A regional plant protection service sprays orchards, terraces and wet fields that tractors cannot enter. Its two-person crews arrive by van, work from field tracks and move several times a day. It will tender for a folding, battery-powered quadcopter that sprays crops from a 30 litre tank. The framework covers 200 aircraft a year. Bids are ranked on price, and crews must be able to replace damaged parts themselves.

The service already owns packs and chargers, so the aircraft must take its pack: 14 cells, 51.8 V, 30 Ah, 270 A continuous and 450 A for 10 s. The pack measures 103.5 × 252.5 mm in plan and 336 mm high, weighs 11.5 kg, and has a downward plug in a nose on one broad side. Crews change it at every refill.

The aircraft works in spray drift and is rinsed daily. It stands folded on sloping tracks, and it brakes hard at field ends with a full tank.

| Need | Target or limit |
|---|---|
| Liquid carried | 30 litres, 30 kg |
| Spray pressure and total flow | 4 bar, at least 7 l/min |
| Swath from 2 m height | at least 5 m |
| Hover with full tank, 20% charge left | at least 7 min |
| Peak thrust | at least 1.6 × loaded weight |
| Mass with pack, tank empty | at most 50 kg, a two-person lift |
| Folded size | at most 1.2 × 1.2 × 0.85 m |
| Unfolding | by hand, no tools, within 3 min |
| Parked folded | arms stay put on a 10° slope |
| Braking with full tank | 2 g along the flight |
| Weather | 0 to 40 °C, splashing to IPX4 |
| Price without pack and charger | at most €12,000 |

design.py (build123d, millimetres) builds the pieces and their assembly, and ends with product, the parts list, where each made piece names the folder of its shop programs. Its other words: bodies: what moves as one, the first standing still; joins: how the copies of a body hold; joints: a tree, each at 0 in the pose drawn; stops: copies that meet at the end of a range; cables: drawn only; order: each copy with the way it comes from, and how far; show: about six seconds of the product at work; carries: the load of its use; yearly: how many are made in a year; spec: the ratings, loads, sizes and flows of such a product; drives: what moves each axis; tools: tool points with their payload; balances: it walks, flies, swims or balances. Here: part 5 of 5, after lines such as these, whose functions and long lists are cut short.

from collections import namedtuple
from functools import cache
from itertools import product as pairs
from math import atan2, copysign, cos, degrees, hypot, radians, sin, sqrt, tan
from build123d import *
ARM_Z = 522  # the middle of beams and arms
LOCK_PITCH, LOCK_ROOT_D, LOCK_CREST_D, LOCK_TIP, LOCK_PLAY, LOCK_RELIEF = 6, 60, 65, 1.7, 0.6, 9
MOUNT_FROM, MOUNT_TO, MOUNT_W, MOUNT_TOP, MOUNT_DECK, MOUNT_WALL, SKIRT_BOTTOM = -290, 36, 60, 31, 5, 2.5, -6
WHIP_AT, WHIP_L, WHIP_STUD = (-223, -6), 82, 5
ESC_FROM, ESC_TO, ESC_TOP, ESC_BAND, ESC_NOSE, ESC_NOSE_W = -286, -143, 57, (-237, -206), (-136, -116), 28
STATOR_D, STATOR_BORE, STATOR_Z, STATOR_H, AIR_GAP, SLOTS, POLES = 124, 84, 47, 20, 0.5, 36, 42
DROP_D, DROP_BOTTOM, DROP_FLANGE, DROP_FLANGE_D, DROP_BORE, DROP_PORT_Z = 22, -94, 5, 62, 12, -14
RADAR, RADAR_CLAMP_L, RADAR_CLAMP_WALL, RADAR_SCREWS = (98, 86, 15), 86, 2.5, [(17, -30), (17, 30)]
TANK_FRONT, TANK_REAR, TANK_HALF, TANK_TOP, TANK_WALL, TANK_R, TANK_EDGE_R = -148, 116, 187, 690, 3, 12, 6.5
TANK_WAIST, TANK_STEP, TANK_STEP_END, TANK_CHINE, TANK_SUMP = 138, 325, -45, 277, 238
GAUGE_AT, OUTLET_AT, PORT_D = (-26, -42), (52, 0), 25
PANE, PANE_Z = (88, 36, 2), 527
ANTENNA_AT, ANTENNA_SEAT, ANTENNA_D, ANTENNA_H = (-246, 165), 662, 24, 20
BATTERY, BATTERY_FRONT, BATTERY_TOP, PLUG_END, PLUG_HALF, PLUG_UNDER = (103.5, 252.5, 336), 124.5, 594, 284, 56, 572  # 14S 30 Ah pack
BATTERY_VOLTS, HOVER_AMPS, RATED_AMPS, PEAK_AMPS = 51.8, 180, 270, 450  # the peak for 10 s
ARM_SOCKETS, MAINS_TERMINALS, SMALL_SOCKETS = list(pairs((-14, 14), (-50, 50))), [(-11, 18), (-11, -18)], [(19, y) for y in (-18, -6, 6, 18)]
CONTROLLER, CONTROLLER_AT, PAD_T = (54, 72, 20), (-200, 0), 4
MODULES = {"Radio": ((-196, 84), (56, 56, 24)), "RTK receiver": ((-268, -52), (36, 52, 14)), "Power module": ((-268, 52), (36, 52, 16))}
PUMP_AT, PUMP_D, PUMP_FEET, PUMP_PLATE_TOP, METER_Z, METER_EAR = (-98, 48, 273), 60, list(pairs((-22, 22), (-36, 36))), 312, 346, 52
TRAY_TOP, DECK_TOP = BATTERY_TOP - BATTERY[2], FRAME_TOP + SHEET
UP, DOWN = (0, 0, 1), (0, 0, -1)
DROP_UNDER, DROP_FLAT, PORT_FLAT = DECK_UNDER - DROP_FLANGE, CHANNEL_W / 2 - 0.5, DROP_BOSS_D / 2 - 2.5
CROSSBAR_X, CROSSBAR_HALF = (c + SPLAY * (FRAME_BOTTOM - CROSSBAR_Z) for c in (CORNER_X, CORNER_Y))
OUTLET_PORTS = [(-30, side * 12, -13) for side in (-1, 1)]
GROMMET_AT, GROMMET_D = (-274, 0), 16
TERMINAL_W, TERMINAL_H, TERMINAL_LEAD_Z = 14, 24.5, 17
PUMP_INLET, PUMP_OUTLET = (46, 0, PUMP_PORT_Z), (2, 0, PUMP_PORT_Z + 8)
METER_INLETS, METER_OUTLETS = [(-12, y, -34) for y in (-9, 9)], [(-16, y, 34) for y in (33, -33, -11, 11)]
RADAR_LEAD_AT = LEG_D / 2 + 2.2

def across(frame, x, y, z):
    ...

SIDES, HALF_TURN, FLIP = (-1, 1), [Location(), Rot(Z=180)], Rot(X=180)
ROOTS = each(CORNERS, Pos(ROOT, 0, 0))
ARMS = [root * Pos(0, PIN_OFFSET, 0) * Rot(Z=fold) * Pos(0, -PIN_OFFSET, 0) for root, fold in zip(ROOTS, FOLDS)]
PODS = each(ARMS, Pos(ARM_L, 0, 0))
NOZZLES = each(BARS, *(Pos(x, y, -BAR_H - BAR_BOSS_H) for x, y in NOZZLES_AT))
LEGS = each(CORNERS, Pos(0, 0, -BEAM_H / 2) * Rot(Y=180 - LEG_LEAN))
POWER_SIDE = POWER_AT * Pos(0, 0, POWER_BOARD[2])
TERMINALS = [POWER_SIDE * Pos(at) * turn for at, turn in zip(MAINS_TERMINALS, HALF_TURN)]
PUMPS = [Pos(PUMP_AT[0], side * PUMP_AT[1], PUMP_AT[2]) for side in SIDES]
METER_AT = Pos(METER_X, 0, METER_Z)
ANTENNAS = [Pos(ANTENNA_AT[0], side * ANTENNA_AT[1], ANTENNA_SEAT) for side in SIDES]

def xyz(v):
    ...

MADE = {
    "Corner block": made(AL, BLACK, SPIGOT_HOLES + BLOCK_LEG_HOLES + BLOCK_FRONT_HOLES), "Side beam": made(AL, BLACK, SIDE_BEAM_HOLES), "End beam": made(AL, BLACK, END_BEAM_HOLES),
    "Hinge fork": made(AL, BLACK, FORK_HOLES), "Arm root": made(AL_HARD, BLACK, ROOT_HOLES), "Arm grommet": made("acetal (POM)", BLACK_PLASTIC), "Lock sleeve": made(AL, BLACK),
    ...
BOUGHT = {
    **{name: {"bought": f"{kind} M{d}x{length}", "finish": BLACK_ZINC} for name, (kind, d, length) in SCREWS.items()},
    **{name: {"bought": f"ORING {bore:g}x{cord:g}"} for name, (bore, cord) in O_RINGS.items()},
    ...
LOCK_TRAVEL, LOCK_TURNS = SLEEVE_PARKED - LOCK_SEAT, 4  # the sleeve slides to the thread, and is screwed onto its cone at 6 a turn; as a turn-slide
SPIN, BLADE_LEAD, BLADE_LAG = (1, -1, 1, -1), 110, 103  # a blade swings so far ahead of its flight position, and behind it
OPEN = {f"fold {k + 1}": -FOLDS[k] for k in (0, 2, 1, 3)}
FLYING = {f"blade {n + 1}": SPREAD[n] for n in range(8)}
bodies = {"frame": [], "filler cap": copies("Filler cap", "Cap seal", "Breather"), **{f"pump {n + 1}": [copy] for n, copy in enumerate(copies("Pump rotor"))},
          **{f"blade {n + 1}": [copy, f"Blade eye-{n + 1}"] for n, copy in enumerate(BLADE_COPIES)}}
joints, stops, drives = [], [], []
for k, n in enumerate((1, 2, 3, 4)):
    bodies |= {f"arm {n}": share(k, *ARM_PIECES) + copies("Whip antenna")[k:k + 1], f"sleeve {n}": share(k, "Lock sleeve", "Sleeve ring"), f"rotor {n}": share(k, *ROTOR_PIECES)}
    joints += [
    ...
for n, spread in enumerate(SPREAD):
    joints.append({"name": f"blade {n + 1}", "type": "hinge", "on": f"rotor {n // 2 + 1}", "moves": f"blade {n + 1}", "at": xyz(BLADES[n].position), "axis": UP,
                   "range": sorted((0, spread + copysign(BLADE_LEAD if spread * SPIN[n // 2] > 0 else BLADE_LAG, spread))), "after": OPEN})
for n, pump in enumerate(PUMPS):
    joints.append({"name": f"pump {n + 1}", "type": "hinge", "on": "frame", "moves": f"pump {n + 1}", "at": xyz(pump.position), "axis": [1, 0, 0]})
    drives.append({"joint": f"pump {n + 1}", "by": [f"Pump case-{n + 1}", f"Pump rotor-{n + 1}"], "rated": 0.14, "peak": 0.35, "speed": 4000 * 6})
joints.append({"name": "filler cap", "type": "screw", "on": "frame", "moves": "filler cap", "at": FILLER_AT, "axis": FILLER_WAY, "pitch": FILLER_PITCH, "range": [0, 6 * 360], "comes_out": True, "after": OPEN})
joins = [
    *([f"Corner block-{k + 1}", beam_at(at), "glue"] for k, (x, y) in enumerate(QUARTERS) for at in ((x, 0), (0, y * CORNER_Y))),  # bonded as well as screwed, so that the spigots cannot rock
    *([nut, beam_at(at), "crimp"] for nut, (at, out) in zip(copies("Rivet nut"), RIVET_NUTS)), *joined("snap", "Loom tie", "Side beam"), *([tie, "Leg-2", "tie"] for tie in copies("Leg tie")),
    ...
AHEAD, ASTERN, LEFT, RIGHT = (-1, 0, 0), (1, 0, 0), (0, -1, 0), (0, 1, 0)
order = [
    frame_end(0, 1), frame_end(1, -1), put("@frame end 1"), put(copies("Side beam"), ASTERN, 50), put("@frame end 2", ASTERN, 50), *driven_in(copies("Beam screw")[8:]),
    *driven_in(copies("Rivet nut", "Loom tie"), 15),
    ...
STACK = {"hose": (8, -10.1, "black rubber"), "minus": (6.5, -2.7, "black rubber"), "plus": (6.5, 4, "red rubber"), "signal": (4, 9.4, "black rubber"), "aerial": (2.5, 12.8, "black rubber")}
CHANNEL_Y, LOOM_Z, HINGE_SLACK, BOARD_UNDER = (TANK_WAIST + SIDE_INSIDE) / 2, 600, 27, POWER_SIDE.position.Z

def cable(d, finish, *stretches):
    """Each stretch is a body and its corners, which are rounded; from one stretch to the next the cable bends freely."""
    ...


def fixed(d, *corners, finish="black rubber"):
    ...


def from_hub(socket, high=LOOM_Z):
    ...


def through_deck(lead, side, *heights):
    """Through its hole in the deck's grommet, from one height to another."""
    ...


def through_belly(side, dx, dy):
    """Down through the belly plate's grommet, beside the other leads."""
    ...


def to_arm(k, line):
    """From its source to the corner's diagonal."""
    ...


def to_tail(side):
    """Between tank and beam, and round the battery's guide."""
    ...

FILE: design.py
def arm_line(k, line):
    d, z, finish = STACK[line]
    ends = {"hose": [(-150, 0, z), (-110, 0, DROP_PORT_Z), (-PORT_FLAT - 20, 0, DROP_PORT_Z)], "minus": [(-215, 0, z), (-165, -8, 6), (ESC_NOSE[0], -8, 6)], "plus": [(-215, 0, z), (-165, 8, 6), (ESC_NOSE[0], 8, 6)],
            "signal": [(-215, 0, z), (-165, 0, 16), (ESC_NOSE[0], 0, 16)],
            "aerial": [(-215, 0, z), (-165, -19, 0), (-139, -20, 0), (-139, -20, -30), (-200, -20, -38), (WHIP_AT[0] + 2, WHIP_AT[1] - 4, -40)]}[line]
    return cable(d, finish, ("frame", [*to_arm(k, line), across(ROOTS[k], -HINGE_SLACK, 0, z)]), (f"arm {k + 1}", [across(ARMS[k], HINGE_SLACK, 0, z), *(across(PODS[k], *end) for end in ends)]))


def on_top(name, x, y):
    (x0, y0), size = MODULES.get(name, (CONTROLLER_AT, (0, 0, PAD_T + CONTROLLER[2] - 1)))
    return x0 + x, y0 + y, DECK_TOP + size[2] - 3


def jumper(d, a, b, high):
    return fixed(d, a, (*tuple(a)[:2], high), (*tuple(b)[:2], high), b)


cables = [arm_line(k, line) for k in range(4) for line in STACK if line != "aerial" or k < 2]
cables += [cable(6.5, "black rubber", (f"arm {k + 1}", [across(pod, *at) for at in ((ESC_NOSE[1], y, MOUNT_TOP + 3.75), (-56, y, MOUNT_TOP + 3.75), (-47.5, y * 1.2, STATOR_Z - 4))])) for k, pod in enumerate(PODS) for y in (-8, 0, 8)]
for n, s in enumerate(SIDES):
    inlet, outlet, pump_end = (across(PUMPS[n], *at) for at in (PUMP_INLET, PUMP_OUTLET, (-78, 0, 14)))
    lug, plug, meter = across(TERMINALS[n], 0, TERMINAL_W / 2, TERMINAL_LEAD_Z), across(POWER_SIDE, *SMALL_SOCKETS[3 - 3 * n], 20), across(METER_AT, *METER_INLETS[n])
    port = Vector(*OUTLET_AT, TANK_SUMP) + OUTLET_PORTS[n]
    cables += [
        fixed(10, (268, s * (PLUG_HALF - 4), 562), (268, s * 112, 562), (214, s * 146, 562), (152, s * 146, 500), (-172, s * 147, 500), (-164, s * 90, 500), (lug.X, s * 52, lug.Z), lug,
              finish=("black rubber", "red rubber")[n]),
        cable(12, "clear", ("frame", [port, port - (2, 0, 0)]), ("frame", [inlet + (2, 0, 0), inlet])),
        fixed(8, outlet, outlet - (14, 0, 0), (meter.X, meter.Y, outlet.Z + 10), meter),
        fixed(4, plug, (plug.X, plug.Y, 506), (-168, s * 80, 514), (-168, s * 116, 510), *through_belly(s, 2, -2), (-196, s * 60, 330), (-196, s * 54, pump_end.Z), pump_end + (0, s * 6, 0)),
        fixed(3, *from_hub(f"pump {n + 1}", LOOM_Z + 5), *through_deck("pump", s, LOOM_Z + 5, 530), *through_belly(s, -2.3, -2.3), (-202, s * 50, 330), (-202, s * 42, pump_end.Z), pump_end - (0, s * 6, 0)),
        fixed(2.5, on_top("RTK receiver", 0, s * 15), (*on_top("RTK receiver", 0, s * 15)[:2], LOOM_Z - 8), (ANTENNA_AT[0], s * ANTENNA_AT[1], 615), across(ANTENNAS[n], 0, 0, -12))]
first, second = (across(POWER_SIDE, *at, 20) for at in SMALL_SOCKETS[1:3])
cables += [
    fixed(4, first, (first.X, first.Y, 500), (-214, 20, 500), *through_deck("battery or supply", 1, 500, LOOM_Z + 6), (-262, 72, LOOM_Z + 6), on_top("Power module", 6, 20)),
    fixed(3, second, (second.X, second.Y, 508), (-161, 10, 514), (-161, 112, 512), *through_deck("meter or supply", 1, 510, LOOM_Z - 5), (-274, 72, LOOM_Z - 5), on_top("Power module", -6, 20)),
    jumper(4, on_top("Power module", 0, -15), from_hub("supply")[0], LOOM_Z - 10), jumper(3, on_top("Power module", 10, -5), on_top("Flight controller", -20, 8), LOOM_Z - 8),
    jumper(4, from_hub("controller")[0], on_top("Flight controller", -20, -24), LOOM_Z), jumper(3, from_hub("video")[0], on_top("Radio", 22, -10), LOOM_Z - 5),
    jumper(3, on_top("Flight controller", -20, -8), on_top("RTK receiver", 10, 0), LOOM_Z - 8), jumper(3, on_top("Flight controller", 20, 24), on_top("Radio", 16, -20), LOOM_Z - 10),
    jumper(4, from_hub("camera 1")[0], (*GROMMET_AT, PANE_Z + 14), LOOM_Z + 5),
    fixed(4, *from_hub("camera 2", LOOM_Z + 10), *through_deck("radar or camera", 1, LOOM_Z + 10, 530), *to_tail(1), (278, 66, PANE_Z), (274, 38, PANE_Z)),
    fixed(4, *from_hub("battery", LOOM_Z + 14), *through_deck("battery or supply", -1, LOOM_Z + 14, 525), (-176, -148, 511), (-120, -140.5, 511), (-40, -140.5, 529.5), *to_tail(-1), (278, 4 - PLUG_HALF, 555)),
    fixed(4, *from_hub("radar", LOOM_Z + 10), *through_deck("radar or camera", -1, LOOM_Z + 10, 530), *through_belly(-1, 2, 2), *(across(LEGS[1], RADAR_LEAD_AT, 0, z) for z in (70, 235)),
          (20 - CROSSBAR_X, 45 - CROSSBAR_HALF, 232), (20 - CROSSBAR_X, 70 - CROSSBAR_HALF, 208), (20 - CROSSBAR_X, -70, 195), (20 - CROSSBAR_X, -RADAR[1] / 2, 195)),
    fixed(3, *from_hub("flowmeter"), *through_deck("meter or supply", -1, LOOM_Z, 535), *through_belly(-1, -2.3, 2.3), (-184, -90, METER_Z), (-180, -44, METER_Z)),
    fixed(3.5, *from_hub("gauge"), *((x, GAUGE_AT[1], z) for x, z in ((-172, LOOM_Z), (-172, 566), (TANK_FRONT + 0.5, 566), (TANK_FRONT + 0.5, TANK_TOP - 20.4), (-100, TANK_TOP - 0.5), (-70, TANK_TOP - 0.5), (-54, TANK_TOP + 3.2)))),
]

product = {
    "name": "Crop spraying drone", "yearly": 200, "balances": True,
    "pieces": {**{name: {"folder": name.lower().replace(" ", "_"), **words} for name, words in MADE.items()}, **BOUGHT},
    "bodies": bodies, "joins": joins, "joints": joints, "stops": stops, "drives": drives, "cables": cables, "order": order,
    "tools": [{"on": "Tank-1", "at": [(TANK_FRONT + TANK_REAR) / 2, 0, ARM_Z], "payload_kg": 30}],
    "carries": [{"on": ["Tank-1"], "newtons": 300}],
    "spec": {"grams": 40600, "volts": BATTERY_VOLTS, "watts": round(BATTERY_VOLTS * HOVER_AMPS, -2),
             "loads": [{"on": "Blade hub-1", "newtons": 330, "way": UP}, {"on": "Tank-1", "newtons": 650, "way": AHEAD}, {"in": "Spray bar-1", "bar": 4}],
             "flows": [{"of": "water", "bar": 4, "in": xyz(across(PODS[0], -PORT_FLAT - 18, 0, DROP_PORT_Z)), "out": xyz(across(nozzle, 0, 0, -56)), "bore": 4} for nozzle in NOZZLES[:3]]},
    "show": [{"move": {"fold 1": -60, "fold 3": -60}, "seconds": 0.7}, {"move": OPEN, "seconds": 1.3},
             {"move": {f"lock {n}.slide": LOCK_TRAVEL - LOCK_TURNS * LOCK_PITCH for n in (1, 2, 3, 4)}, "seconds": 0.4},
             {"move": {**{f"lock {n}.{part}": to for n in (1, 2, 3, 4) for part, to in (("slide", LOCK_TRAVEL), ("turn", LOCK_TURNS * 360))}, **FLYING}, "seconds": 1.3},
             {"move": {**{f"rotor {k + 1}": spin * 1440 for k, spin in enumerate(SPIN)}, "pump 1": 1800, "pump 2": 1800}, "seconds": 2.5, "steady": True}],
}
